**Twelve-string bandurria: product brief**

**Who needs it**
- Players in plucked-string bands, who carry the tune over a row of guitars. Our dealers sell guitars to these bands but have no bandurria from us.

**What it is**
- A small, fretted instrument with six pairs of steel strings, played on the thigh with a pick.

**Playing**
- Tuned in fourths, G#3 to A5, at A = 440 Hz. Every pair plays at least an octave.
- One fingertip stops a pair.
- String clearance at the octave fret is under 2 mm. A repairer can change it without ungluing anything.
- Notes are within 5 cents of pitch along the neck.
- Finger and thumb tune it: at most 0.15 N m per string. The pitch stays when they let go.

**Must accept**
- Loop-end steel strings, 0.25 to 0.85 mm. Sets pull 950 to 1,300 N in all, day and night for years.
- Our hard case, inside 710 x 340 x 125 mm.

**Limits**
- Mass under 1.5 kg.
- Used indoors and on summer streets, at 30 to 70% humidity, with sweaty hands.
- Nothing at the tail may catch clothing. Players change strings at home without tools.

**Making and cost**
- 400 a year.
- Works cost of 400 euros at most.
- We are a guitar factory with a small metal shop. The tuning gear is to be our own, and must come off for repair.
- We have one three-axis router. Only pieces needed by the thousand may have a tool of their own.

---

**What the top string allows**

The A5 string sets the scale. Its stress depends on length and pitch, not on gauge: density x (2 x length x frequency)². At 275 mm this is 7,850 x (2 x 0.275 x 880)² = 1,840 N/mm². I allow 2,000 N/mm² for music wire, which ends the choice at 287 mm. I take 275 mm. The last full fret space is then 8.2 mm, still enough for a fingertip.

A 0.25 mm string at that stress pulls 90 N, so a normal set pulls 1,080 N. The heaviest set in the brief makes 108 N a string and 1,300 N in all. I size the load path for that.

**Where to anchor 1,300 N**

The strings could end at the bridge, as on a classical guitar. All the pull would then act on one glue joint, with a couple of 1,300 N x 10 mm = 13 N m. I run them through the bridge to a metal tailpiece instead. They enter the bridge about 6.5 mm lower than they leave the saddle, so the couple falls to about 8.5 N m and the glue carries little shear.

The tailpiece is 2 mm brass C260. It holds the loops on hooks outside the tail and turns the strings over a rounded lip. The lip tips the plate about the tail's top edge, and two 3.5 x 25 mm wood screws hold it back. Each takes 1,300 x 6.0 / (2 x 21.3) = 183 N. A 3 mm screw would fall 5 N short, as I allow it about 178 N for good in spruce. The hold grows with diameter, so the 3.5 mm screws are allowed 178 x 3.5 / 3 = 208 N.

**A thin top that must not fold**

To be heard over guitars the top has to be light: 2.5 mm cedar in two halves. The soundhole, 84 mm across, weakens it in the line of the pull. Two spruce bars, 7 x 15 mm, cross it above and below the hole. Two patches butt between them beside the hole, and a graft joins the upper bar to the neck's block.

Behind the lower bar, five spruce struts, 6 x 8 mm, run under the bridge toward the tail. The centre one butts against the end block. I estimate 18 N/mm² in its ridge at 1,300 N, against 22 allowed for steady load; this is to be tested.

**Box and neck as one structure**

A bowl back of many staves would take much bench time. Flat plates suit the router and the cost limit. The back is 3 mm rosewood-faced plywood: it costs less than solid rosewood and resists splitting in dry air. The box is 92 mm deep at the heel and 99.7 mm at the tail. The rosewood sides are 2 mm thick, bent hot, with beech linings.

A separate neck would need a fitted joint. I build the mahogany neck into the box: the sides enter two saw cuts in the heel, and a foot reaches along the back. Only 95 mm of neck stands free. With the fingerboard ignored, bending gives 1,300 N x 15 mm over 1,620 mm³, or 12 N/mm². Mahogany breaks at about 75 N/mm² in a short test and carries about half of that for years. A metal rod would add mass for no need.

**Twelve tuners in a short head**

Twelve tuners in one row at 26 mm pitch would make the head 156 mm longer and the instrument about 800 mm, too long for the case. Six a side give 643 mm. The head is slotted, so each roller is held at both ends, and leans back 11 degrees to press the strings onto the nut.

A plain peg fails: 108 N on the coil's 3.4 mm radius takes 0.37 N m. A one-start worm and an 18-tooth wheel bring this to 370 / (18 x 0.34) = 60 N mm, with friction at 0.15. Bearings raise it to about 0.1 N m. The lead angle is 4.9 degrees, so the wheel can't drive the worm back while friction stays above 0.08.

**Frets, pairs and action**

The strings of a pair stand 2.7 mm apart and the pairs 8 mm apart at the nut, which is 51 mm wide. A zero fret sets the height of the open strings, so the nut only spaces them. The saddle top is 9.8 mm above the soundboard, which gives 1.6 mm at fret 12. The saddle is a plastic strip that rests in its slot under string pressure, so a repairer can lift it out and file it. It stands 1.5 mm further back than the scale, since pressing a string sharpens it.

The fingerboard is rosewood, finished black. Its slots are all sawn from one datum. An error of 0.1 mm at fret 12 shifts a note by about 1.3 cents.

**What earns a tool at 400 a year**

- **By the thousand:** the 9,600 posts that hold the worms are stamped, and the 4,800 acrylic buttons are moulded. Worms, wheels and rollers are turned from bar; the wheels are then broached and hobbed.
- **By the hundred:** tuner plates, tailpiece and cover are laser-cut from brass sheet; the tailpiece and the cover's band are then bent. One plate shape serves both sides of the head.
- **Wood:** bars, struts and blocks are sawn. Neck, plates and bridge are routed, with inside corners that suit the cutters.

Screws, washers, the threaded standoff and the strings are bought. Gilt, nickel and varnish protect against sweat.

**Order of assembly**

1. Join and brace the top, then glue it to the neck, face down.
2. Add the end block, the lined sides and the tail strip, then the braced back.
3. Rout the edge rebates; glue in the bindings and the heel cap.
4. Add head veneer, fingerboard and frets; varnish; glue on the bridge, then fit its trims, the saddle and the nut.
5. Build the tuner strips and screw them on.
6. Screw on the tailpiece, string up, and fit the cover with its end button.

**Check against the brief**

- **Pitch and range:** met; with the set-back, the top string bears 1,860 of the 2,000 N/mm² allowed, and such wire breaks above 2,600. There are twelve full frets.
- **One fingertip to a pair:** met; a pair is at most 2.7 + 0.85 = 3.6 mm wide, far less than a fingertip. Players should confirm it.
- **Clearance under 2 mm, adjustable:** met, 1.6 mm as drawn, with a loose saddle that can be filed for what the pull adds.
- **5 cents:** to be tested. Fret placing uses little of it; the set-back must prove itself for each gauge.
- **0.15 N m, holds pitch:** about 0.1 N m by calculation. Both are to be tested with greased gears.
- **String gauges:** met. The largest is 0.85 mm, in 1 mm nut grooves, 1.3 mm bridge holes and 1.5 mm roller holes. Side by side, two loops take 1.7 of the 2.5 mm between hooks.
- **950 to 1,300 N:** missed. The tail screws hold, with 183 N of the 208 N allowed at the heaviest set. The cedar beside the neck's block is over its allowance even at 950 N, with 2.5 x 950 / 1,300 = 1.8 N/mm², so no set is approved yet.
- **Case:** met, 643 x 309 x 110 mm in 710 x 340 x 125 mm.
- **Mass:** met by calculation, 1.2 kg of 1.5 kg; the spruce still to be added weighs far less than the 0.3 kg left.
- **Climate:** to be tested at 30 and 70% humidity and in summer heat, for splits and loose glue.
- **Tail and clothing:** a cover stands behind the hooks, but it is open underneath, and its sides are open lower down; to be tested on a player. If cloth catches, these openings must be closed.
- **Strings without tools:** to be tested; the end button is smooth and has to come loose by hand, or else get a fluted rim.
- **Own tuning gear, removable:** met; seven screws hold each strip.
- **400 a year:** the processes suit it; hours are not yet planned.
- **Cost:** not costed; pieces and hours have yet to be priced against the 400 euros. The plywood back, flat plates and shared tuner plate serve it.

Two places need watching on the first instrument. I estimate 2.5 N/mm² of shear in the cedar beside the neck's block, above the 1 N/mm² of timber practice. The forward ends of the splayed struts may also peel, as they are cut square and not glued to the lower bar. They must be mitred to the bar and glued to it. For years of pull the shear is too high as well: before release, spruce must be glued under the top and to the neck's block, on both sides of it, thick enough to bring the cedar under 1 N/mm². It may cost some sound. Its thickness and its reach along the top are still to be worked out, because a stiffer piece also draws more of the pull to itself. The model lacks this added spruce.

design.py (build123d, millimetres) builds the pieces and their assembly, and ends with product, the parts list, where each made piece names the folder of its shop programs. Its other words: bodies: what moves as one, the first standing still; joins: how the copies of a body hold; joints: a tree, each at 0 in the pose drawn; couples: gears, screws, belts and cables; cables: drawn only; order: each copy with the way it comes from, and how far; show: about six seconds of the product at work; stands: false if it is held, hung or bolted down; yearly: how many are made in a year; spec: the ratings, loads, sizes and flows of such a product. Part 1 of 2:

FILE: design.py
"""Twelve-string Spanish bandurria.

Box and neck are drawn face up: X across, Y from the tail toward the head, Z out of the soundboard.
"""
from math import acos, atan2, cos, degrees, pi, prod, radians, sin, tan

from build123d import *

SCALE, SET_BACK, ZERO_FRET = 275, 1.5, 387
STAND = 19  # the tail above the tip of the end button

# Box. Half of its outline: a flat at the tail, three arcs (radius, angle) and a straight shoulder.
TAIL_FLAT, RIM_ARCS, SHOULDER = 21, [(180, 17), (114, 93), (255, 33)], 53
DEPTH, BACK_SLOPE = 92, 1.5  # at the heel; the back falls away toward the tail. Top and back are flat, not domed
TOP_T, BACK_T, SIDE_T = 2.5, 3, 2
BINDING_T, BINDING_H, BINDING_R = 1.9, 6, 1
LINING_T, LINING_H, LINING_SHORT, NOTCH_W = 4, 14, 17, 7.4
SIDE_SHORT = 1  # spare room at the floor of the heel's slots
HOLE_Y, HOLE_R, ROSETTE_IN, ROSETTE_OUT, ROSETTE_T = 200, 42, 46, 61.5, 0.5
BAR_W, BAR_H, BAR_END_H, BAR_LAND, BAR_SHORT, SCALLOP_R = 7, 15, 5, 12, 0.8, 60
TOP_BARS, BACK_BARS = {"Upper top bar": 249, "Lower top bar": 150}, {"Upper back bar": 168, "Lower back bar": 85}
STRUT_W, STRUT_H, STRUT_EAVE = 6, 8, 5.5  # deep enough for the strings' couple of 7 N m on the bridge
FAN_Y, FAN_STEP, STRUTS = 390, 5.5, 5  # all run to the lower bar; the centre one also butts against the end block
PATCH_W, PATCH_T, PATCH_X = 36, 2.5, 61  # they butt against both top bars
GRAFT_T, GRAFT_SHORT = 4, 1  # across the grain of the top, from the upper bar to the neck's block
BLOCK_W, BLOCK_T, BLOCK_BEVEL, STRIP_W = 40, 24, 6, 10
LABEL_W, LABEL_H, LABEL_T, LABEL_Y = 90, 52, 0.5, 212
GLUE = 0.1

# Neck and heel: one half ellipse runs from the head, along the neck and round the heel.
JOINT_Y, JOINT_W, NUT_W = 296, 56, 51
NECK_LAND, NECK_B, NECK_A, HEEL_A, THROAT_R, THROAT_Y, HEEL_R = 1, 17, 26, 28.5, 28, 388, 45  # the neck's back
NECK_BLOCK_Y, FOOT_Y, FOOT_T, FOOT_R = 268, 242, 10, 12

# Head. Half of its outline as (x, y, corner radius), from the back of the nut.
HEAD_LEAN, HEAD_T, VENEER_T, HEAD_HALF, HEAD_TAPER = 11, 20, 1.5, 35.5, 2.2
FLARE_Y, HIP_Y, EAR_Y, CROWN = 6, 20, 222, [(21.5, 223.5, 8), (9, 235, 12), (0, 229, 3.5)]
SLOT_W, SLOT_IN, SLOT_FROM, SLOT_TO, RAMP_Y, RAMP_ANGLE = 16, 16, 23, 188, 27, 52
ROLLER_DEEP, ROLLER_Y, ROLLER_PITCH, BORE_D, BORE_L = 8, 49, 26, 6.3, 28.5
RIB_BEVEL = 1.2  # on both edges of the centre rib, under the middle strings
RELIEF_W, RELIEF_DEEP, RELIEF_R, RELIEF_PAST = 3.4, 0.9, 10, 3.5  # room for the posts' peened tabs

# Fingerboard, frets and nut
BOARD_T, NUT_Y, NUT_T, NUT_H, NUT_R, NUT_BACK_R = 6, 391.5, 5, 7.5, 1, 3
GROOVE_W, GROOVE_ARC, GROOVE_CREST, GROOVE_AHEAD = 1, 15, 6.7, 1  # round floors that curve down toward the head from a crest ahead of the nut
KERF_W, KERF_DEEP = 0.6, 1.9
FRET_W, FRET_H, ZERO_FRET_H, FRET_BEVEL, SHORT_FRET_GAP = 1.6, 0.8, 1, 30, 18
TANG_W, TANG_H = 0.65, 1.5  # a 0.5 mm tang with barbs 0.8 wide, drawn plain

# Bridge; its own Y runs from its middle
BRIDGE_Y, BRIDGE_L, BRIDGE_W, TIE_L, TIE_H, SEAT_H, SEAT_BEVEL = 102, 170, 28, 76, 9.5, 7, 2.5
WING_H, WING_R, WING_COVE, WING_BEVEL, WING_END_H = 3.5, 40, 3, 5, 1.2
VALLEY_Y, VALLEY_W, VALLEY_H, TRIM_W, TRIM_T = 1.5, 5, 4.5, 4, 0.8
SADDLE_T, SADDLE_FLOOR, SADDLE_TOP, SADDLE_R, SADDLE_PLAY = 2.5, 3, 9.8, 1, 0.03  # 1.6 mm of action at the twelfth fret
STRING_HOLE_D, STRING_HOLE_H, STRING_HOLE_RISE = 1.3, 5.6, 10  # at the valley; the holes rise, so that both ends share the string's bend

# Strings, from the bass side
STRING_PULL = 90  # newtons each, at pitch
TURNS = 3  # on a roller, close together, outward of its cross hole
GAUGES, PAIR, NUT_PITCH, BRIDGE_PITCH, HOOK_FROM, HOOK_PITCH = [0.85, 0.7, 0.55, 0.45, 0.3, 0.25], 2.7, 8, 11.2, 4.7, 4.9

# Tuners. Each is drawn on the side of the head: Z out along its roller, Y toward the tip.
MODULE, TEETH, PRESSURE, BACKLASH, WORM_PITCH_D = 0.6, 18, 20, 0.06, 7
PLATE_T, PLATE_W, PLATE_FROM, PLATE_TO, PLATE_HOLE_D, WAIST_R, WAIST_DEEP = 1.5, 16, 35, 200, 5, 3, 1.3
SCREW_BELOW, PLATE_SCREW_D, PLATE_SCREW_L, PLATE_CLEAR_D, PLATE_PILOT_D = 9.5, 2.2, 6.5, 2.5, 1.5
POST_T, POST_W, POST_X, POST_HOLE_D, WORM_H = 2, 8, 5.25, 4.1, 6
TAB_W, TAB_SPREAD, TAB_HEAD_H, TAB_PLAY = 6, 0.4, 0.5, 0.2  # peening swells a tab until it fills its slot
WORM_L, SHANK_D, SHANK_TO, SPIGOT_TO = 8, 4, 18, 30.5
END_PLAY, SLIDE_FIT, KEY_PLAY = 0.1, 0.05, 0.1
KNURL_D, KNURL_RISE, BUTTON_GRIP = 3, 0.1, 0.01  # the knurl's crests pass the collar and stand 0.2 over the button's bore
PEEN_D, PEEN_H, PEEN_STOCK = 4.5, 0.8, 1.2
COLLAR_D, COLLAR_L, COLLAR_R, COLLAR_BORE = 6.5, 3.5, 1, 3.5
BUTTON_W, BUTTON_L, BUTTON_T, BUTTON_R, BUTTON_HUB_D, BUTTON_DEEP = 19, 14, 5.5, 2.4, 5, 10
WHEEL_W, HUB_D, WHEEL_BORE, FLATS = 4, 8, 5, 4
ROLLER_D, ROLLER_L, CROSS_HOLE_D, CROSS_HOLE_IN = 6, 28, 1.5, 12
WHEEL_SCREW_D, WHEEL_SCREW_L, TAPPED = 2.5, 6, 9.5  # M2.5 thread
WASHER_D, WASHER_BORE, WASHER_T = 6, 2.7, 0.5  # ISO 7089 M2.5

# Tailpiece and cover; depths run back from the soundboard's face
TAIL_T, TAIL_HALF, TAIL_WIDE_TO, LIP_H, LIP_Z, LIP_CORNER = 2, 34.4, 14, 4.2, 3, 1.5
HOOK_AT, HOOK_W, HOOK_L, HOOK_R, HOOK_ANGLE = 31, 2.4, 2.8, 0.5, 60
TAIL_SCREW_X, TAIL_SCREW_AT, TAIL_SCREW_D, TAIL_SCREW_L, TAIL_CLEAR_D, TAIL_PILOT_D = 10.6, 23, 3.5, 25, 3.8, 2.1
COVER_T, COVER_SHORT, COVER_FLAT, COVER_ARC, COVER_LINK, COVER_CURL = 1, 0.5, 6, (170, 8.5), 1.2, 3.5
COVER_Z, COVER_TO, COVER_FULL, COVER_TOP, COVER_CORNER = 6.5, 36, 30, 4.5, 4.5
END_BUTTON_AT, END_BUTTON_D, END_BUTTON_T, END_BUTTON_R, STEM_D = 15, 16, 5, 2.2, 7
END_THREAD, END_SHANK, END_CLEAR_D, UNDERCUT_D, UNDERCUT_TO = 4, 8, 4.2, 3, 2.5  # M4
END_PILOT_L = 0.5  # a land under the shoulder, led in by a cone, centres the cover
STANDOFF_D, STANDOFF_L = 7.1, 8  # self-clinching, M4; the cover is clamped on it

FRET_Y = [ZERO_FRET - SCALE * (1 - 2 ** (-n / 12)) for n in range(14)]
SADDLE_Y = ZERO_FRET - SCALE - SET_BACK
ROLLERS = [ROLLER_Y + ROLLER_PITCH * n for n in range(6)]
PLATE_SCREWS = [ROLLER_Y - SCREW_BELOW + ROLLER_PITCH * n for n in range(7)]
PATCH_Y, PATCH_L = sum(TOP_BARS.values()) / 2, TOP_BARS["Upper top bar"] - TOP_BARS["Lower top bar"] - BAR_W
STRUT_Y = TOP_BARS["Lower top bar"] - BAR_W / 2
STRUT_L = STRUT_Y - SIDE_T - BLOCK_T
GRAFT_W = NECK_BLOCK_Y - TOP_BARS["Upper top bar"] - BAR_W / 2
GRAFT_Y = NECK_BLOCK_Y - GRAFT_W / 2
TIE_FRONT = VALLEY_Y - VALLEY_W / 2
TRIM_Y = [(TRIM_W - BRIDGE_W) / 2, TIE_FRONT - TRIM_W / 2]
TIE_HOLE_L = (TIE_FRONT + BRIDGE_W / 2) / cos(radians(STRING_HOLE_RISE))
HOOKS = sorted(hand * (HOOK_FROM + HOOK_PITCH * n) for hand in (-1, 1) for n in range(6))
HOOK_SET_BACK = 1.5 * TAIL_T * tan(radians(HOOK_ANGLE / 2))
COMB_AT, COVER_DROP = HOOK_AT - HOOK_SET_BACK, STANDOFF_L + COVER_T
LEAD_ANGLE = degrees(atan2(MODULE, WORM_PITCH_D))
LEAD = round(pi * MODULE / cos(radians(LEAD_ANGLE)), 2)
WHEEL_PITCH_R = TEETH * MODULE / cos(radians(LEAD_ANGLE)) / 2
CENTRES, WORM_D = round(WHEEL_PITCH_R + WORM_PITCH_D / 2, 1), WORM_PITCH_D + 2 * MODULE
HUB_Z, WHEEL_TOP = PLATE_T + END_PLAY, WORM_H + WHEEL_W / 2
SPIGOT_D, JOURNAL_D, ROLLER_FLATS = COLLAR_BORE - SLIDE_FIT, WHEEL_BORE - SLIDE_FIT, FLATS - KEY_PLAY
BUTTON_Y, BUTTON_BORE = BUTTON_L / 2 + 0.5, KNURL_D - BUTTON_GRIP
WORM_ROOT = WORM_PITCH_D / 2 - 1.25 * MODULE
JOURNAL_TO = POST_X + POST_T / 2 + END_PLAY

FACE = Pos(0, 0, STAND) * Rot(90, 0, 0)
BACK = Pos(0, JOINT_Y, BACK_T - DEPTH) * Rot(BACK_SLOPE, 0, 0) * Pos(0, -JOINT_Y, 0)  # the back's inner face
NUT = Pos(0, NUT_Y + NUT_T / 2)
HEAD = Pos(0, NUT_Y + NUT_T, 0) * Rot(-HEAD_LEAN, 0, 0)
COMB = Pos(0, -TAIL_T / 2, -HOOK_AT) * Rot(270 - HOOK_ANGLE, 0, 0) * Pos(0, HOOK_SET_BACK, 0)  # at the hooks' roots, Y along them
TIE_HOLES = Pos(0, TIE_FRONT, STRING_HOLE_H) * Rot(STRING_HOLE_RISE, 0, 0)  # on the bridge, at their front ends, Y along them
GROOVES = Pos(0, -NUT_T / 2 - GROOVE_AHEAD, GROOVE_CREST - GROOVE_ARC)  # on the nut, at the centre of their floors' arc
FLIP = Rot(0, 180, 0)
ON_FLOOR = (Align.CENTER, Align.CENTER, Align.MIN)
HANGING = (Align.CENTER, Align.CENTER, Align.MAX)


def head_edge(hand):
    """The edge of the head's face on the treble (1) or bass (-1) side."""
    return Pos(hand * HEAD_HALF, 0, 0) * Rot(0, 0, hand * HEAD_TAPER)


def head_side(hand):
    return HEAD * head_edge(hand) * Pos(0, 0, -ROLLER_DEEP) * Rot(0, hand * 90, 0)


def fan_ray(splay):
    """Where a strut's square end meets the lower bar; X runs along it toward the tail."""
    start = (FAN_Y - STRUT_Y + STRUT_W / 2 * sin(radians(abs(splay)))) / cos(radians(splay))
    return Pos(0, FAN_Y) * Rot(0, 0, splay - 90) * Pos(start, 0)


def neck_half(y):
    return (NUT_W + (JOINT_W - NUT_W) * (NUT_Y - y) / (NUT_Y - JOINT_Y)) / 2


def back_z(y, above=0):
    return BACK_T - DEPTH + above + (y - JOINT_Y) * tan(radians(BACK_SLOPE))


def courses(pitch):
    return [pitch * (n - 2.5) + way * PAIR / 2 for n in range(6) for way in (-1, 1)]


def rim(inset, start=0, short=0):
    """The treble half of the box's outline, so far inside it."""
    with BuildLine(mode=Mode.PRIVATE) as line:
        end, way = Vector(TAIL_FLAT, inset), Vector(1, 0)
        Line((start, inset), end)
        for radius, angle in RIM_ARCS:
            arc = JernArc(end, way, radius - inset, angle)
            end, way = arc @ 1, arc % 1
        Line(end, end + way * (SHOULDER - short))
    return line.wire()


def rim_crossing(y, inset):
    """Where the outline crosses that height, and its lean there in degrees."""
    line = rim(inset)
    point = Vector(line.intersect(Axis((0, y, 0), (1, 0, 0))).vertex())
    way = line.tangent_at(point)
    return point, degrees(atan2(-way.X, way.Y))


def band(inset, thickness, start=0, short=0):
    outer, inner = rim(inset, start, short), rim(inset + thickness, start, short)
    ends = [Edge.make_line(outer @ u, inner @ u) for u in (0, 1)]
    return Face(Wire([*outer.edges(), *inner.edges(), *ends]))


def inside(inset, up_to):
    """The treble half of all that lies inside the outline, below a height."""
    line = rim(inset, short=-SIDE_T)
    closing = Wire.make_polygon([line @ 1, (0, (line @ 1).Y), line @ 0], close=False)
    return Face(Wire([*line.edges(), *closing.edges()])).split(Plane.XZ.offset(-up_to))


def mitred_end(y, inset):
    """Half the length of a cross piece at that height, and the mitre that follows the outline there."""
    point, lean = rim_crossing(y, inset)
    return round(point.X, 1), round(lean)


def end_plane(end, mitre):
    return Plane((end, 0, 0), z_dir=(cos(radians(mitre)), sin(radians(mitre)), 0))


def handed(part, hand):
    return part if hand > 0 else part.mirror(Plane.YZ)


SHOULDER_SLOPE = 180 - sum(angle for _, angle in RIM_ARCS)
BACK_END = (rim(BINDING_T) @ 1).Y
TOP_END = round(BACK_END - (JOINT_W / 2 - (rim(BINDING_T) @ 1).X) * tan(radians(SHOULDER_SLOPE)), 1)
SIDE_SLOT = Location(rim(SIDE_T / 2) @ 1, 180 - SHOULDER_SLOPE)
GRAFT_END = mitred_end(GRAFT_Y, SIDE_T + LINING_T + GRAFT_SHORT)
BACK_LINING_Z = round(back_z(JOINT_Y / 2, LINING_H))


def make_top(hand):
    with BuildPart() as top:
        extrude(inside(SIDE_T, TOP_END), TOP_T, dir=(0, 0, -1))
        with BuildSketch(), Locations((0, HOLE_Y)):
            Circle(ROSETTE_OUT)
            Circle(ROSETTE_IN, mode=Mode.SUBTRACT)
        extrude(amount=-ROSETTE_T, mode=Mode.SUBTRACT)
        with Locations((0, HOLE_Y)):
            Hole(HOLE_R)
    return handed(top.part, hand)


def make_rosette():
    with BuildPart() as rosette:
        Cylinder(ROSETTE_OUT - GLUE / 2, ROSETTE_T, align=ON_FLOOR)
        Hole(ROSETTE_IN + GLUE / 2)
    return rosette.part


def make_bar(y):
    """A cross bar, scalloped to enter the linings and mitred to the sides."""
    end, mitre = mitred_end(y, SIDE_T + BAR_SHORT)
    with BuildPart() as bar:
        Box(end + BAR_W, BAR_W, BAR_H, align=(Align.MIN, Align.CENTER, Align.MIN))
        with BuildSketch(Plane.XZ), Locations((end - BAR_LAND + SCALLOP_R, BAR_END_H + SCALLOP_R)):
            SlotCenterToCenter(2 * SCALLOP_R, 2 * SCALLOP_R)
        extrude(amount=BAR_W, both=True, mode=Mode.SUBTRACT)
        split(bisect_by=end_plane(end, mitre), keep=Keep.BOTTOM)
        mirror(about=Plane.YZ)
    return bar.part


def make_graft():
    with BuildPart() as graft:
        Box(GRAFT_END[0] + GRAFT_W, GRAFT_W, GRAFT_T, align=(Align.MIN, Align.CENTER, Align.MIN))
        split(bisect_by=end_plane(*GRAFT_END), keep=Keep.BOTTOM)
        mirror(about=Plane.YZ)
    return graft.part


def make_fan_strut():
    with BuildPart() as strut:
        with BuildSketch(Plane.YZ):
            Polygon((-STRUT_W / 2, 0), (STRUT_W / 2, 0), (STRUT_W / 2, STRUT_EAVE), (0, STRUT_H), (-STRUT_W / 2, STRUT_EAVE), align=None)
        extrude(amount=STRUT_L)
    return strut.part


def make_slab(width, length, thickness):
    with BuildPart() as slab:
        Box(width, length, thickness, align=ON_FLOOR)
    return slab.part


def make_side(hand):
    with BuildPart() as side:
        extrude(band(0, SIDE_T, STRIP_W / 2, SIDE_SHORT), 2 * DEPTH, dir=(0, 0, -1))
        split(bisect_by=Plane.XY.offset(-BINDING_H), keep=Keep.BOTTOM)
        split(bisect_by=Plane(BACK).offset(BINDING_H - BACK_T))
        with Locations(Plane.XZ), Locations((TAIL_SCREW_X, -TAIL_SCREW_AT)):
            Hole(TAIL_CLEAR_D / 2, 2 * SIDE_T)
    return handed(side.part, hand)


def make_top_lining(hand):
    with BuildPart() as lining:
        extrude(band(SIDE_T, LINING_T, BLOCK_W / 2, LINING_SHORT), LINING_H, dir=(0, 0, -1))
        with Locations(*[(0, y) for y in TOP_BARS.values()]):
            Box(2 * SCALE, NOTCH_W, 2 * BAR_END_H, mode=Mode.SUBTRACT)
    return handed(lining.part, hand)


def make_back_lining(hand):
    with BuildPart() as lining:
        extrude(band(SIDE_T, LINING_T, BLOCK_W / 2, LINING_SHORT), 2 * DEPTH, dir=(0, 0, -1))
        split(bisect_by=Plane(BACK))
        split(bisect_by=Plane.XY.offset(BACK_LINING_Z), keep=Keep.BOTTOM)
        with Locations(*[BACK * Pos(0, y) for y in BACK_BARS.values()]):
            Box(2 * SCALE, NOTCH_W, 2 * BAR_END_H, mode=Mode.SUBTRACT)
    return handed(lining.part, hand)


def make_binding(hand):
    """Turned over, each hand also binds the other half of the back."""
    with BuildPart() as binding:
        extrude(band(0, BINDING_T), BINDING_H / 2, both=True)
        arris = Pos(0, 0, BINDING_H / 2) * rim(0)
        fillet([edge for edge in binding.edges() if arris.distance_to(edge @ 0.5) < 0.01], BINDING_R)
        split(bisect_by=Plane.XZ.offset(-BACK_END))
    return handed(binding.part, hand)


def make_back():
    with BuildPart() as back:
        extrude(inside(SIDE_T, BACK_END), BACK_T, dir=(0, 0, -1))
        mirror(about=Plane.YZ)
    return back.part


def make_end_block():
    with BuildPart() as block:
        with Locations((0, SIDE_T + BLOCK_T / 2, -TOP_T)):
            Box(BLOCK_W, BLOCK_T, 2 * DEPTH, align=HANGING)
        chamfer(block.edges().filter_by(Axis.Z).group_by(Axis.Y)[-1], BLOCK_BEVEL)
        split(bisect_by=Plane(BACK))
        with Locations(Plane.XZ), Locations((-TAIL_SCREW_X, -TAIL_SCREW_AT), (TAIL_SCREW_X, -TAIL_SCREW_AT)):
            Hole(TAIL_PILOT_D / 2, TAIL_SCREW_L - 1)
    return block.part


def make_tail_strip():
    with BuildPart() as strip:
        with Locations((0, SIDE_T / 2, -BINDING_H)):
            Box(STRIP_W, SIDE_T, 2 * DEPTH, align=HANGING)
        split(bisect_by=Plane(BACK).offset(BINDING_H - BACK_T))
    return strip.part


def head_outline(start):
    edge = lambda y: HEAD_HALF - y * tan(radians(HEAD_TAPER))
    half = [(NUT_W / 2, FLARE_Y, 12), (edge(HIP_Y), HIP_Y, 12), (edge(EAR_Y), EAR_Y, 1), *CROWN]
    corners = half + [(-x, y, r) for x, y, r in half[-2::-1]]
    with BuildSketch(mode=Mode.PRIVATE) as outline:
        with BuildLine():
            FilletPolyline((NUT_W / 2, start), *[c[:2] for c in corners], (-NUT_W / 2, start), radius=[c[2] for c in corners])
            Line((-NUT_W / 2, start), (NUT_W / 2, start))
        make_face()
    return outline.face()


def head_slot(hand, start):
    with BuildSketch(mode=Mode.PRIVATE) as slot, Locations(head_edge(hand) * Pos(-hand * SLOT_IN, (start + SLOT_TO) / 2)):
        SlotCenterToCenter(SLOT_TO - start, SLOT_W, rotation=90)
    return slot.face()


def rib_edge(hand):
    """The middle of the centre rib's edge along a slot."""
    return head_edge(hand) * Pos(-hand * (SLOT_IN + SLOT_W / 2), (SLOT_FROM + SLOT_TO) / 2)


def ramp_plane(hand):
    """Square to the ramp that leads the strings down into a slot."""
    return Plane(HEAD * head_edge(hand) * Pos(-hand * SLOT_IN, RAMP_Y) * Rot(90 - RAMP_ANGLE, 0, 0))


def neck_section(half_width):
    with BuildSketch(mode=Mode.PRIVATE) as section:
        Ellipse(half_width, NECK_B)
        split(bisect_by=Plane.XZ)
    return section.face()

def make_neck():
    """Head, shaft, heel and foot in one; the sides enter two saw cuts in the heel."""
    tip = (HEAD * Pos(0, CROWN[1][1], 0)).position
    under = -2 * DEPTH
    throat = Pos(0, THROAT_Y, -NECK_LAND) * Rot(90, 0, 0) * neck_section(NECK_A)
    root = Pos(0, JOINT_Y + HEEL_R, -NECK_LAND) * Rot(90, 0, 0) * neck_section(HEEL_A)
    heel = Pos(0, JOINT_Y, -NECK_LAND - HEEL_R) * Rot(180, 0, 0) * neck_section(HEEL_A)
    with BuildPart(mode=Mode.PRIVATE) as plan:
        with BuildSketch():
            half = [(neck_half(FOOT_Y), FOOT_Y), (NUT_W / 2, NUT_Y), (NUT_W / 2, NUT_Y + NUT_T)]
            Polygon(*half, *[(-x, y) for x, y in half[::-1]], align=None)
        extrude(amount=under)
        extrude(HEAD * head_outline(-NUT_T / 2), 2 * HEAD_T, both=True)
    with BuildPart() as neck:
        with BuildSketch(Plane.YZ):
            with BuildLine():
                foot = FOOT_T + BACK_T - DEPTH
                corners = [(FOOT_Y, foot, 0), (NECK_BLOCK_Y, foot, FOOT_R), (NECK_BLOCK_Y, -TOP_T, 0), (TOP_END, -TOP_T, 0), (TOP_END, 0, 0),
                           (NUT_Y + NUT_T, 0, 0), (tip.Y, tip.Z, 0), (tip.Y, under, 0), (THROAT_Y + THROAT_R, under, 0),
                           (THROAT_Y + THROAT_R, -NECK_LAND, THROAT_R), (JOINT_Y, -NECK_LAND, HEEL_R), (JOINT_Y, under, 0), (FOOT_Y, under, 0)]
                FilletPolyline(*[c[:2] for c in corners], radius=[c[2] for c in corners], close=True)
            make_face()
        extrude(amount=HEAD_HALF, both=True)
        revolve(throat, Axis((0, THROAT_Y, -NECK_LAND - THROAT_R), (-1, 0, 0)), 90)
        loft([throat, root])
        revolve(root, Axis((0, JOINT_Y + HEEL_R, -NECK_LAND - HEEL_R), (1, 0, 0)), 90)
        extrude(heel, DEPTH, dir=(0, 0, -1))
        add(plan.part, mode=Mode.INTERSECT)
        split(bisect_by=Plane(BACK))
        with Locations(HEAD * Pos(0, -NUT_T, -HEAD_T)):
            Box(4 * HEAD_HALF, SCALE, DEPTH, align=(Align.CENTER, Align.MIN, Align.MAX), mode=Mode.SUBTRACT)
        side_slot = SIDE_SLOT * Box(SHOULDER, SIDE_T + 2 * GLUE, 3 * DEPTH, align=(Align.MAX, Align.CENTER, Align.CENTER), mode=Mode.PRIVATE)
        for hand in (1, -1):
            add(handed(side_slot, hand), mode=Mode.SUBTRACT)
            extrude(HEAD * head_slot(hand, ROLLER_Y), HEAD_T, both=True, mode=Mode.SUBTRACT)
            with BuildSketch(ramp_plane(hand)):
                SlotCenterPoint((0, SLOT_W), (0, 0), SLOT_W)
            extrude(amount=2 * HEAD_T, both=True, mode=Mode.SUBTRACT)
            for x in (-POST_X, POST_X):
                with BuildSketch(Plane(head_side(hand) * Pos(x, 0, 0) * Rot(0, -90, 0))):
                    with Locations((RELIEF_R - RELIEF_DEEP, sum(ROLLERS) / 6 + CENTRES)):
                        SlotCenterToCenter(5 * ROLLER_PITCH + 2 * RELIEF_PAST, 2 * RELIEF_R, rotation=90)
                extrude(amount=RELIEF_W / 2, both=True, mode=Mode.SUBTRACT)
            with Locations(*[head_side(hand) * Pos(0, y) for y in ROLLERS]):
                Hole(BORE_D / 2, BORE_L)
                with Locations(Pos(0, 0, -BORE_L) * FLIP):
                    Cone(BORE_D / 2, 0, 0.3 * BORE_D, align=ON_FLOOR, mode=Mode.SUBTRACT)
            with Locations(*[head_side(hand) * Pos(0, y) for y in PLATE_SCREWS]):
                Hole(PLATE_PILOT_D / 2, PLATE_SCREW_L - 0.5)
    return neck.part


def make_head_veneer():
    with BuildPart() as veneer:
        with BuildSketch():
            add(head_outline(0))
            add([head_slot(hand, SLOT_FROM) for hand in (1, -1)], mode=Mode.SUBTRACT)
        extrude(amount=VENEER_T)
        for hand in (1, -1):
            with BuildSketch(Plane.XY.offset(VENEER_T - RIB_BEVEL)), Locations(rib_edge(hand) * Pos(hand * RIB_BEVEL / 2, 0)):
                SlotCenterToCenter(SLOT_TO - SLOT_FROM, RIB_BEVEL, rotation=90)
            extrude(amount=VENEER_T, taper=-45, mode=Mode.SUBTRACT)
    return veneer.part


def make_heel_cap():
    with BuildPart() as cap:
        with BuildSketch():
            with Locations((0, JOINT_Y)):
                Ellipse(HEEL_A, NECK_B)
                Rectangle(JOINT_W, 2 * NECK_B, mode=Mode.INTERSECT)
            add([handed(inside(0, BACK_END), hand) for hand in (1, -1)], mode=Mode.SUBTRACT)
            split(bisect_by=Plane.XZ.offset(-JOINT_Y), keep=Keep.BOTTOM)
        extrude(amount=BACK_T, dir=(0, 0, -1))
    return cap.part


def make_fingerboard():
    horn = HOLE_Y + HOLE_R * sin(acos(neck_half(HOLE_Y + HOLE_R) / HOLE_R)) + 0.5
    with BuildPart() as board:
        with BuildSketch():
            Polygon((neck_half(horn), horn), (NUT_W / 2, NUT_Y), (-NUT_W / 2, NUT_Y), (-neck_half(horn), horn), align=None)
            with Locations((0, HOLE_Y)):
                Circle(HOLE_R, mode=Mode.SUBTRACT)
        extrude(amount=BOARD_T)
        with Locations(*[(0, y, BOARD_T) for y in FRET_Y]):
            Box(2 * NUT_W, KERF_W, 2 * KERF_DEEP, mode=Mode.SUBTRACT)
    return board.part


def fret_length(n):
    """Flush with the fingerboard's edges. The soundhole splits the last fret in two."""
    full = round(2 * neck_half(FRET_Y[n]), 1)
    return full if n < 13 else (full - SHORT_FRET_GAP) / 2


def make_fret(n):
    with BuildPart() as fret:
        with BuildSketch(Plane.YZ):
            Ellipse(FRET_W / 2, FRET_H if n else ZERO_FRET_H)
            split(bisect_by=Plane.XZ, keep=Keep.BOTTOM)
            Rectangle(TANG_W, TANG_H, align=(Align.CENTER, Align.MAX))
        extrude(amount=fret_length(n) / 2)
        split(bisect_by=Plane((fret_length(n) / 2, 0, 0), z_dir=(cos(radians(FRET_BEVEL)), 0, sin(radians(FRET_BEVEL)))), keep=Keep.BOTTOM)
        mirror(about=Plane.YZ)
    return fret.part


def make_nut():
    with BuildPart() as nut:
        Box(NUT_W, NUT_T, NUT_H, align=ON_FLOOR)
        front, back = nut.edges().filter_by(Axis.X).group_by(Axis.Z)[-1].sort_by(Axis.Y)
        fillet(front, NUT_R)
        fillet(back, NUT_BACK_R)
        with BuildSketch(Plane(GROOVES * Rot(90, 0, 0))), Locations(*[(x, GROOVE_ARC + NUT_H / 2) for x in courses(NUT_PITCH)]):
            SlotOverall(NUT_H, GROOVE_W, rotation=90)
        revolve(axis=Axis(GROOVES.position, (-1, 0, 0)), revolution_arc=45, mode=Mode.SUBTRACT)
    return nut.part


def make_bridge():
    front, ramp = BRIDGE_W / 2, VALLEY_Y + VALLEY_W / 2
    with BuildPart() as bridge:
        with BuildSketch(Plane.YZ):
            Polygon((-front, 0), (front, 0), (front, SEAT_H - SEAT_BEVEL), (front - SEAT_BEVEL, SEAT_H), (ramp + SEAT_H - VALLEY_H, SEAT_H),
                    (ramp, VALLEY_H), (TIE_FRONT, VALLEY_H), (TIE_FRONT, TIE_H), (-front, TIE_H), align=None)
        extrude(amount=BRIDGE_L / 2)
        with BuildSketch(Plane.XZ), Locations((TIE_L / 2, WING_H)):
            RectangleRounded(BRIDGE_L, BRIDGE_W, WING_COVE, align=Align.MIN)
        revolve(axis=Axis((0, 0, WING_H - WING_R), (1, 0, 0)), mode=Mode.SUBTRACT)
        split(bisect_by=Plane((BRIDGE_L / 2, 0, WING_END_H), z_dir=(WING_H - WING_END_H, 0, WING_BEVEL)), keep=Keep.BOTTOM)
        mirror(about=Plane.YZ)
        with Locations((0, SADDLE_Y - BRIDGE_Y, SADDLE_FLOOR)):
            Box(BRIDGE_L, SADDLE_T, TIE_H, align=ON_FLOOR, mode=Mode.SUBTRACT)
        with Locations(*[(0, y, TIE_H) for y in TRIM_Y]):
            Box(BRIDGE_L, TRIM_W, 2 * TRIM_T, mode=Mode.SUBTRACT)
        with BuildSketch(Plane(TIE_HOLES * Pos(0, 1) * Rot(90, 0, 0))), Locations(*[(x, 0) for x in courses(BRIDGE_PITCH)]):
            Circle(STRING_HOLE_D / 2)
        extrude(amount=BRIDGE_W, mode=Mode.SUBTRACT)
    return bridge.part


def make_saddle():
    with BuildPart() as saddle:
        Box(TIE_L, SADDLE_T - SADDLE_PLAY, SADDLE_TOP - SADDLE_FLOOR, align=ON_FLOOR)
        fillet(saddle.edges().group_by(Axis.Z)[-1], SADDLE_R)
    return saddle.part


def make_tuner_plate(bearing_d=PLATE_HOLE_D):
    with BuildPart() as plate:
        with BuildSketch():
            with Locations((0, (PLATE_FROM + PLATE_TO) / 2)):
                SlotOverall(PLATE_TO - PLATE_FROM, PLATE_W, rotation=90)
            with Locations(*[(0, y) for y in PLATE_SCREWS[1:-1]]), GridLocations(PLATE_W + 2 * (WAIST_R - WAIST_DEEP), 0, 2, 1):
                Circle(WAIST_R, mode=Mode.SUBTRACT)
            with Locations(*[(0, y) for y in PLATE_SCREWS]):
                Circle(PLATE_CLEAR_D / 2, mode=Mode.SUBTRACT)
            with Locations(*[(0, y) for y in ROLLERS]):
                Circle(bearing_d / 2, mode=Mode.SUBTRACT)
                with Locations((-POST_X, CENTRES), (POST_X, CENTRES)):
                    Rectangle(POST_T + TAB_PLAY, TAB_W + TAB_PLAY, mode=Mode.SUBTRACT)
        extrude(amount=PLATE_T)
    return plate.part


def make_post(peened=True):
    """Flat, about the worm's axis; its tab points to -Y."""
    head = (TAB_W + 2 * TAB_SPREAD, TAB_HEAD_H, POST_T + 2 * TAB_SPREAD)
    swollen = (TAB_W + TAB_PLAY, PLATE_T, POST_T + TAB_PLAY)
    stock = 0 if peened else round((prod(head) + prod(swollen)) / (TAB_W * POST_T) - PLATE_T, 1)
    with BuildPart() as post:
        with BuildSketch():
            Circle(POST_W / 2)
            Rectangle(POST_W, WORM_H - PLATE_T, align=(Align.CENTER, Align.MAX))
            Rectangle(TAB_W, WORM_H + stock, align=(Align.CENTER, Align.MAX))
            Circle(POST_HOLE_D / 2, mode=Mode.SUBTRACT)
        extrude(amount=POST_T / 2, both=True)
        if peened:
            with Locations((0, -WORM_H - TAB_HEAD_H / 2)):
                Box(*head)
            with Locations((0, PLATE_T / 2 - WORM_H)):
                Box(*swollen)
    return post.part


def turned(profile):
    """The section through a turned piece, from its (radius, z) corners."""
    return Plane.XZ * Face(Wire.make_polygon(profile))


def worm_profile(peened):
    root, end, step = WORM_ROOT, -JOURNAL_TO - COLLAR_L, SHANK_TO + COLLAR_L - 0.5
    tip = [(0, end - PEEN_H), (PEEN_D / 2 - 0.5, end - PEEN_H), (PEEN_D / 2, end - PEEN_H + 0.5), (PEEN_D / 2, end), (SPIGOT_D / 2, end)]
    stock = [(0, end - PEEN_STOCK), (SPIGOT_D / 2, end - PEEN_STOCK)]
    flank = WORM_L / 2 - (WORM_D / 2 - root) * tan(radians(30))
    return (tip if peened else stock) + [
        (SPIGOT_D / 2, -JOURNAL_TO), (SHANK_D / 2, -JOURNAL_TO), (SHANK_D / 2, -WORM_L / 2), (root - 0.1, -WORM_L / 2), (WORM_D / 2, -flank),
        (WORM_D / 2, flank), (root - 0.1, WORM_L / 2), (SHANK_D / 2, WORM_L / 2), (SHANK_D / 2, SHANK_TO), (SPIGOT_D / 2, SHANK_TO),
        (SPIGOT_D / 2, step), (KNURL_D / 2, step), (KNURL_D / 2, SPIGOT_TO - 0.3), (KNURL_D / 2 - 0.3, SPIGOT_TO), (0, SPIGOT_TO)]


def worm_gap(radius):
    return LEAD / 2 + BACKLASH + 2 * (radius - WORM_PITCH_D / 2) * tan(radians(PRESSURE))


def make_worm(peened=True):
    """One start, right-handed; a gap of the thread lies on +X at Z = 0. The button's spigot is knurled."""
    root, over = WORM_ROOT, WORM_D / 2 + 0.2
    gap = turned([(root, -worm_gap(root) / 2), (over, -worm_gap(over) / 2), (over, worm_gap(over) / 2), (root, worm_gap(root) / 2)])
    one_turn = Solid.sweep(gap, Wire([Edge.make_helix(LEAD, LEAD, WORM_PITCH_D / 2)]), is_frenet=True)
    with BuildPart() as worm:
        revolve(turned(worm_profile(peened)), Axis.Z)
        for n in range(-3, 3):
            add(Pos(0, 0, n * LEAD) * one_turn, mode=Mode.SUBTRACT)
    return worm.part


def make_collar():
    with BuildPart() as collar:
        Cylinder(COLLAR_D / 2, COLLAR_L, align=ON_FLOOR)
        fillet(collar.edges().sort_by(Axis.Z)[-1], COLLAR_R)
        Hole(COLLAR_BORE / 2)
    return collar.part


def make_button():
    """Pressed hot onto the worm's knurl; the face of its hub is at Y = 0."""
    with BuildPart() as button:
        with BuildSketch(), Locations((0, BUTTON_Y)):
            Ellipse(BUTTON_W / 2, BUTTON_L / 2)
        extrude(amount=BUTTON_T / 2, both=True)
        fillet(button.edges().filter_by(GeomType.ELLIPSE), BUTTON_R)
        with Locations(Plane.XZ):
            Cylinder(BUTTON_HUB_D / 2, BUTTON_L / 2, align=HANGING)
            Hole(BUTTON_BORE / 2, BUTTON_DEEP)
    return button.part


def key_section():
    with BuildSketch(mode=Mode.PRIVATE) as key:
        Circle(WHEEL_BORE / 2)
        Rectangle(2 * WHEEL_BORE, FLATS, mode=Mode.INTERSECT)
    return key.face()


def make_wheel():
    """Helical, to suit the worm; Z = 0 is the middle of the teeth."""
    pitch = WHEEL_PITCH_R
    base, root, tip = pitch * cos(radians(PRESSURE)), pitch - 1.25 * MODULE, pitch + MODULE
    involute = lambda r: degrees(tan(acos(base / r)) - acos(base / r))
    half = lambda r: 90 / TEETH - degrees(BACKLASH / 2 / pitch) + involute(pitch) - involute(max(r, base))
    at = lambda r, angle: Vector(r, 0).rotate(Axis.Z, angle)
    twist = degrees(WHEEL_W * tan(radians(LEAD_ANGLE)) / pitch)
    with BuildSketch() as teeth:
        with BuildLine():
            for middle in [360 * n / TEETH - twist / 2 for n in range(TEETH)]:
                for way in (-1, 1):
                    ThreePointArc(*[at(r, middle + way * half(r)) for r in (root, pitch, tip)])
                Line(at(tip, middle - half(tip)), at(tip, middle + half(tip)))
                Line(at(root, middle + half(root)), at(root, middle + 360 / TEETH - half(root)))
        make_face()
    with BuildPart() as wheel:
        add(Solid.extrude_linear_with_rotation(Pos(0, 0, -WHEEL_W / 2) * teeth.face(), (0, 0, 0), (0, 0, WHEEL_W), twist))
        Cylinder(HUB_D / 2, WORM_H - HUB_Z, align=HANGING)
        extrude(key_section(), WORM_H, both=True, mode=Mode.SUBTRACT)
    return wheel.part


def roller_profile():
    end, shoulder = WHEEL_TOP - 0.3, -END_PLAY
    return [(0, -ROLLER_L), (ROLLER_D / 2 - 0.5, -ROLLER_L), (ROLLER_D / 2, 0.5 - ROLLER_L), (ROLLER_D / 2, shoulder),
            (JOURNAL_D / 2, shoulder), (JOURNAL_D / 2, end - 0.3), (JOURNAL_D / 2 - 0.3, end), (0, end)]


def make_roller():
    with BuildPart() as roller:
        revolve(turned(roller_profile()), Axis.Z)
        with Locations((0, 0, HUB_Z)), GridLocations(0, ROLLER_FLATS + JOURNAL_D, 1, 2):
            Box(ROLLER_D, JOURNAL_D, WHEEL_TOP, align=ON_FLOOR, mode=Mode.SUBTRACT)
        with Locations(roller.faces().sort_by(Axis.Z)[-1]):
            Hole(WHEEL_SCREW_D / 2, TAPPED)
        with Locations(Pos(0, 0, -CROSS_HOLE_IN) * Rot(0, 90, 0)):
            Hole(CROSS_HOLE_D / 2)
    return roller.part


def tail_plan():
    """The tailpiece from the tail end: X across, Y out of the soundboard."""
    comb, far = HOOKS[-1] + HOOK_W / 2, HOOK_AT + 3 * HOOK_L
    half = [(comb, -far), (comb, -COMB_AT), (TAIL_HALF, -TAIL_WIDE_TO), (TAIL_HALF, 2 * LIP_H + TAIL_T)]
    with BuildSketch(mode=Mode.PRIVATE) as plan:
        Polygon(*half, *[(-x, y) for x, y in half[::-1]], align=None)
    return plan.face()


def comb_gaps():
    """They end high in the bend, so that the strings' loops seat on brass, clear of the wood."""
    with BuildSketch(mode=Mode.PRIVATE) as gaps:
        for left, right in zip(HOOKS, HOOKS[1:]):
            with Locations(((left + right) / 2, HOOK_L - HOOK_R)):
                RectangleRounded(right - left - HOOK_W, 2 * HOOK_L, HOOK_R)
    return gaps.sketch


def make_tailpiece():
    tip = (COMB * Pos(0, HOOK_L)).position
    with BuildPart() as tailpiece:
        with BuildSketch(Plane.YZ):
            with BuildLine():
                FilletPolyline((LIP_H, LIP_Z), (-TAIL_T / 2, LIP_Z), (-TAIL_T / 2, -HOOK_AT), (tip.Y, tip.Z), radius=1.5 * TAIL_T)
            trace(line_width=TAIL_T)
        extrude(amount=TAIL_HALF, both=True)
        extrude(Plane.XZ * tail_plan(), STAND, both=True, mode=Mode.INTERSECT)
        extrude(COMB * comb_gaps(), TAIL_T, both=True, mode=Mode.SUBTRACT)
        fillet(tailpiece.edges().filter_by(Axis.Z).group_by(Axis.Y)[-1], LIP_CORNER)
        with Locations(Plane.XZ.offset(TAIL_T)):
            with Locations((-TAIL_SCREW_X, -TAIL_SCREW_AT), (TAIL_SCREW_X, -TAIL_SCREW_AT)):
                CounterSinkHole(TAIL_CLEAR_D / 2, TAIL_SCREW_D, counter_sink_angle=90)
            with Locations((0, -END_BUTTON_AT)):
                Hole(STANDOFF_D / 2)
    return tailpiece.part


def cover_line(inset, up_to):
    """The treble half of the cover's outline: it follows the tail and curls up at its end."""
    (radius, angle), y = COVER_ARC, inset - COVER_DROP
    with BuildLine(mode=Mode.PRIVATE) as line:
        Line((0, y), (COVER_FLAT, y))
        sweep_up = JernArc((COVER_FLAT, y), (1, 0), radius - inset, angle)
        link = PolarLine(sweep_up @ 1, COVER_LINK, angle)
        curl = JernArc(link @ 1, link % 1, COVER_CURL + COVER_T / 2 - inset, 90 - angle)
        Line(curl @ 1, ((curl @ 1).X, up_to))
    return line.wire()

def make_cover_band():
    """Its ends straddle the tailpiece, which keeps it from turning."""
    narrow = COVER_FLAT + COVER_ARC[0] * sin(radians(COVER_ARC[1]))
    with BuildPart() as cover:
        with BuildSketch(Plane.XY.offset(COVER_Z)):
            trace(cover_line(COVER_T / 2, -COVER_SHORT), COVER_T)
        extrude(amount=COVER_Z + COVER_TO, dir=(0, 0, -1))
        with BuildSketch(Plane.XZ):
            Polygon((COVER_FULL, -COVER_TO), (2 * TAIL_HALF, -COVER_TO), (2 * TAIL_HALF, -TAIL_WIDE_TO), (narrow, -TAIL_WIDE_TO), align=None)
        extrude(amount=STAND, mode=Mode.SUBTRACT)
        mirror(about=Plane.YZ)
        with Locations(Plane.XZ), Locations((0, -END_BUTTON_AT)):
            Hole(END_CLEAR_D / 2)
    return cover.part


def make_cover_face():
    with BuildPart() as face:
        with BuildSketch() as outline:
            with BuildLine():
                add(half := cover_line(0, COVER_TOP))
                Line(half @ 1, (0, COVER_TOP))
                mirror(about=Plane.YZ)
            make_face()
            fillet([v for v in outline.vertices().group_by(Axis.Y)[-1] if abs(v.X) > 1], COVER_CORNER)
        extrude(amount=COVER_T)
    return face.part


def make_end_button():
    """Its shoulder is at Z = 0; the M4 shank points to -Z."""
    high = STAND - COVER_DROP
    with BuildPart() as button:
        with Locations((0, 0, high)):
            Cylinder(END_BUTTON_D / 2, END_BUTTON_T, align=HANGING)
        fillet(button.edges().filter_by(GeomType.CIRCLE), END_BUTTON_R)
        Cylinder(STEM_D / 2, high, align=ON_FLOOR)
        Cylinder(END_THREAD / 2, END_SHANK, align=HANGING)
        revolve(turned([(END_THREAD / 2, -END_PILOT_L), (UNDERCUT_D / 2, -COVER_T), (UNDERCUT_D / 2, -UNDERCUT_TO), (END_THREAD / 2, -UNDERCUT_TO)]), Axis.Z, mode=Mode.SUBTRACT)
        chamfer(button.edges().sort_by(Axis.Z)[0], 0.5)
    return button.part


def make_ring(d, bore, length):
    """A bought washer or standoff."""
    with BuildPart() as ring:
        Cylinder(d / 2, length, align=ON_FLOOR)
        Hole(bore / 2)
    return ring.part


def make_screw(d, length, head, point):
    """A bought screw, from its head's (radius, z) corners; cross recess."""
    top = head[0][1]
    with BuildPart() as screw:
        revolve(turned([(0, top), *head, (d / 2, head[-1][1]), (d / 2, point - length), (0.2 if point > 1 else d / 2 - point, -length), (0, -length)]), Axis.Z)
        with Locations((0, 0, top)), PolarLocations(0, 2, angular_range=180):
            Box(d, d / 5, d * 0.8, mode=Mode.SUBTRACT)
    return screw.part


TUNERS = [(hand, head_side(hand) * Pos(0, y)) for hand in (-1, 1) for y in ROLLERS]
WORMS = [place * Pos(0, CENTRES, WORM_H) * Rot(0, hand * 90, 0) * Rot(0, 0, 90) for hand, place in TUNERS]
POSTS = [place * Pos(hand * x, CENTRES, WORM_H) * Rot(90, 90, 0) for hand, place in TUNERS for x in (-POST_X, POST_X)]


def spot(place, x=0, y=0, z=0):
    return [round(v, 3) for v in (FACE * place * Pos(x, y, z)).position]


def way(place, x=0, y=0, z=1):
    return [round(v, 5) for v in ((FACE * place * Pos(x, y, z)).position - (FACE * place).position).normalized()]


def string(n):
    """From the loop on its hook round the lip, through the tie block, over saddle, zero fret and nut, and round its roller."""
    d, tuner = GAUGES[n // 2], n if n < 6 else 17 - n
    hand, roller = TUNERS[tuner]
    r, hook, bridge, nut = d / 2, HOOKS[n], courses(BRIDGE_PITCH)[n], courses(NUT_PITCH)[n]
    lip, coil, twist = 2 * TAIL_T + r, ROLLER_D / 2 + r, Vector(hook, -TAIL_T - r, 2 * HOOK_L - COMB_AT)
    loop = [(COMB * Pos(hook + side * (HOOK_W / 2 + r), 0, face * side * (TAIL_T / 2 + r))).position for side in (-1, 1) for face in (1, -1)]
    tie = [(Pos(0, BRIDGE_Y) * TIE_HOLES * Pos(bridge, y, STRING_HOLE_D / 2 - r)).position for y in (-TIE_HOLE_L, 0)]
    groove = lambda fall: (NUT * GROOVES * Rot(-fall, 0, 0) * Pos(nut, 0, GROOVE_ARC + r)).position
    take_off = (roller * Pos(-hand * coil, 0, TURNS * d - CROSS_HOLE_IN)).position
    fall = degrees(atan2(groove(HEAD_LEAN).Z - take_off.Z, take_off.Y - groove(HEAD_LEAN).Y))
    corners = [twist, *loop, twist, Vector(hook, -TAIL_T - r, 0), Vector(hook, TAIL_T - lip * 0.71, lip * 0.71), Vector(hook, TAIL_T, lip), *tie,
               Vector(bridge, SADDLE_Y - 0.5, SADDLE_TOP + r), Vector(nut, ZERO_FRET, BOARD_T + ZERO_FRET_H + r), groove(fall / 3), groove(fall), take_off]
    here, through = Location(), []
    for a, b in zip(corners, corners[1:]):
        step = (b - a).normalized()
        through += [["frame", spot(here, *end), way(here, *step)] for end in (a + step * 0.3, b - step * 0.3)]
    for k in range(1, 4 * TURNS + 1):
        turn, z = k * pi / 2, (TURNS - k / 4) * d - CROSS_HOLE_IN
        through.append(["frame" if k < 4 * TURNS else f"roller {tuner + 1}", spot(roller, -hand * coil * cos(turn), coil * sin(turn), z), way(roller, hand * sin(turn), cos(turn), 0)])
    return {"d": d, "finish": "steel", "through": through}


if __name__ == "__main__":
    left_binding, right_binding = make_binding(-1), make_binding(1)
    trim, patch = make_slab(TIE_L, TRIM_W, TRIM_T), make_slab(PATCH_W, PATCH_L, PATCH_T)
    strut, short_fret, plate, post = make_fan_strut(), make_fret(13), make_tuner_plate(), make_post()
    worm, collar, button, wheel, roller = make_worm(), make_collar(), make_button(), make_wheel(), make_roller()
    washer = make_ring(WASHER_D, WASHER_BORE, WASHER_T)
    wheel_screw = make_screw(WHEEL_SCREW_D, WHEEL_SCREW_L, [(1.45, 2.1), (2.5, 0.9), (2.5, 0)], 0.3)
    plate_screw = make_screw(PLATE_SCREW_D, PLATE_SCREW_L, [(1.4, 1.8), (2.1, 1.05), (2.1, 0)], 1.8)
    tail_screw = make_screw(TAIL_SCREW_D, TAIL_SCREW_L, [(3.5, 0), (1.85, -1.65), (1.8, -1.75)], 4.2)
    under_top, on_bridge = FACE * Pos(0, 0, -TOP_T) * FLIP, FACE * Pos(0, BRIDGE_Y)
    box_edges = [FACE * Pos(0, 0, -BINDING_H / 2), FACE * BACK * FLIP]
    fret_at = [FACE * Pos(0, y, BOARD_T) for y in FRET_Y]
    assembly = Compound(children=[
        FACE * make_neck(),  # Neck-1
        FACE * make_top(-1),  # Top bass half-1
        FACE * make_top(1),  # Top treble half-1
        FACE * Pos(0, HOLE_Y, -ROSETTE_T) * make_rosette(),  # Rosette-1
        under_top * Pos(0, TOP_BARS["Upper top bar"]) * make_bar(TOP_BARS["Upper top bar"]),  # Upper top bar-1
        under_top * Pos(0, TOP_BARS["Lower top bar"]) * make_bar(TOP_BARS["Lower top bar"]),  # Lower top bar-1
        *[under_top * fan_ray(FAN_STEP * (n - STRUTS // 2)) * strut for n in range(STRUTS)],  # Fan strut
        *[under_top * Pos(x, PATCH_Y) * patch for x in (-PATCH_X, PATCH_X)],  # Soundhole patch
        under_top * Pos(0, GRAFT_Y) * make_graft(),  # Graft-1
        FACE * make_end_block(),  # End block-1
        FACE * Pos(0, 0, -TOP_T) * make_top_lining(-1),  # Top bass lining-1
        FACE * Pos(0, 0, -TOP_T) * make_top_lining(1),  # Top treble lining-1
        FACE * make_side(-1),  # Bass side-1
        FACE * make_side(1),  # Treble side-1
        FACE * make_tail_strip(),  # Tail strip-1
        FACE * make_back_lining(-1),  # Back bass lining-1
        FACE * make_back_lining(1),  # Back treble lining-1
        FACE * BACK * make_back(),  # Back-1
        FACE * BACK * Pos(0, BACK_BARS["Upper back bar"]) * make_bar(BACK_BARS["Upper back bar"]),  # Upper back bar-1
        FACE * BACK * Pos(0, BACK_BARS["Lower back bar"]) * make_bar(BACK_BARS["Lower back bar"]),  # Lower back bar-1
        FACE * BACK * Pos(0, LABEL_Y) * make_slab(LABEL_W, LABEL_H, LABEL_T),  # Label-1
        *[edge * left_binding for edge in box_edges],  # Left binding
        *[edge * right_binding for edge in box_edges],  # Right binding
        FACE * BACK * make_heel_cap(),  # Heel cap-1
        FACE * HEAD * make_head_veneer(),  # Head veneer-1
        FACE * make_fingerboard(),  # Fingerboard-1
        fret_at[0] * make_fret(0),  # Zero fret-1
        fret_at[1] * make_fret(1),  # Fret 1-1
        fret_at[2] * make_fret(2),  # Fret 2-1
        fret_at[3] * make_fret(3),  # Fret 3-1
        fret_at[4] * make_fret(4),  # Fret 4-1
        fret_at[5] * make_fret(5),  # Fret 5-1
        fret_at[6] * make_fret(6),  # Fret 6-1
        fret_at[7] * make_fret(7),  # Fret 7-1
        fret_at[8] * make_fret(8),  # Fret 8-1
        fret_at[9] * make_fret(9),  # Fret 9-1
        fret_at[10] * make_fret(10),  # Fret 10-1
        fret_at[11] * make_fret(11),  # Fret 11-1
        fret_at[12] * make_fret(12),  # Fret 12-1
        *[fret_at[13] * Pos(hand * (SHORT_FRET_GAP + fret_length(13)) / 2, 0) * short_fret for hand in (-1, 1)],  # Short fret
        FACE * NUT * make_nut(),  # Nut-1
        on_bridge * make_bridge(),  # Bridge-1
        *[on_bridge * Pos(0, y, TIE_H - TRIM_T) * trim for y in TRIM_Y],  # Bridge trim
        FACE * Pos(0, SADDLE_Y, SADDLE_FLOOR) * make_saddle(),  # Saddle-1
        *[FACE * head_side(hand) * plate for hand in (-1, 1)],  # Tuner plate
        *[FACE * place * post for place in POSTS],  # Post
        *[FACE * place * worm for place in WORMS],  # Worm
        *[FACE * place * Pos(0, 0, z) * FLIP * collar for place in WORMS for z in (-JOURNAL_TO, SHANK_TO + COLLAR_L)],  # Collar
        *[FACE * place * Pos(0, 0, SHANK_TO + COLLAR_L) * Rot(90, 0, 0) * button for place in WORMS],  # Button
        *[FACE * place * roller for _, place in TUNERS],  # Roller
        *[FACE * place * Pos(0, 0, WORM_H) * wheel for _, place in TUNERS],  # Wheel
        *[FACE * place * Pos(0, 0, WHEEL_TOP) * washer for _, place in TUNERS],  # Washer
        *[FACE * place * Pos(0, 0, WHEEL_TOP + WASHER_T) * wheel_screw for _, place in TUNERS],  # Wheel screw
        *[FACE * head_side(hand) * Pos(0, y, PLATE_T) * plate_screw for hand in (-1, 1) for y in PLATE_SCREWS],  # Plate screw
        FACE * make_tailpiece(),  # Tailpiece-1
        FACE * Pos(0, 0, -END_BUTTON_AT) * Rot(90, 0, 0) * make_ring(STANDOFF_D, END_THREAD, STANDOFF_L),  # Standoff-1
        *[FACE * Pos(x, -TAIL_T, -TAIL_SCREW_AT) * Rot(90, 0, 0) * tail_screw for x in (-TAIL_SCREW_X, TAIL_SCREW_X)],  # Tail screw
        FACE * make_cover_band(),  # Cover band-1
        FACE * Pos(0, 0, COVER_Z) * make_cover_face(),  # Cover face-1
        FACE * Pos(0, -COVER_DROP, -END_BUTTON_AT) * Rot(90, 0, 0) * make_end_button(),  # End button-1
    ])


def made(material, finish, *names, **more):
    return {name: {"folder": name.lower().replace(" ", "_"), "material": material, "finish": finish, **more} for name in names}


def copies(name, first, count=1):
    return [f"{name}-{n}" for n in range(first, first + count)]


def put(names, direction, travel):
    return {"put": names.split(", ") if isinstance(names, str) else names, "from": direction, "travel": travel}


def rim_half(hand):
    """The steps that line one side in its mould and set it on the top."""
    steps = [{"put": [f"{hand.title()} side-1"]}, put(f"Top {hand} lining-1", FRONT, 20), put(f"Back {hand} lining-1", REAR, 25)]
    return [{"group": f"{hand} rim", "steps": steps}, put(f"@{hand} rim", REAR, 105)]


def tuner_strip(side, hand):
    """The steps that build one strip of six tuners and screw it to the head."""
    out, numbers = way(head_side(hand)), range(6 * side - 5, 6 * side + 1)
    rear = way(head_side(hand), hand, 0, 0)
    front, inward = [-v for v in rear], [-v for v in out]
    each = lambda name: [f"{name}-{n}" for n in numbers]
    steps = [{"put": [f"Tuner plate-{side}"]}]
    for n in numbers:
        steps += [{"group": f"worm {n}", "steps": [{"put": [f"Worm-{n}"]}, put(f"Post-{2 * n - 1}", front, 10), put(f"Post-{2 * n}", rear, 32)]}, put(f"@worm {n}", out, 10)]
    steps += [put([f"Collar-{2 * n - 1}" for n in numbers], front, 8), put([f"Collar-{2 * n}" for n in numbers], rear, 16), put(each("Button"), rear, 12),
              {"put": each("Wheel"), "path": [[2.5 * v for v in way(head_side(hand), 0, -1, 0)], [12 * v for v in out]]}, put(each("Roller"), inward, 12), put(each("Washer"), out, 5), put(each("Wheel screw"), out, 10)]
    return [{"group": f"tuners {side}", "steps": steps}, put(f"@tuners {side}", out, 32), put(copies("Plate screw", 7 * side - 6, 7), out, 10)]


FRONT, REAR, ABOVE, BELOW = [0, -1, 0], [0, 1, 0], [0, 0, 1], [0, 0, -1]
GOLD = "gold"
HANDS, NUMBERS = ("bass", "treble"), range(1, 13)
FRETS = ["Zero fret", *[f"Fret {n}" for n in NUMBERS]]
FRET_COPIES = [f"{name}-1" for name in FRETS] + copies("Short fret", 1, 2)
TOPS = [f"Top {hand} half-1" for hand in HANDS]
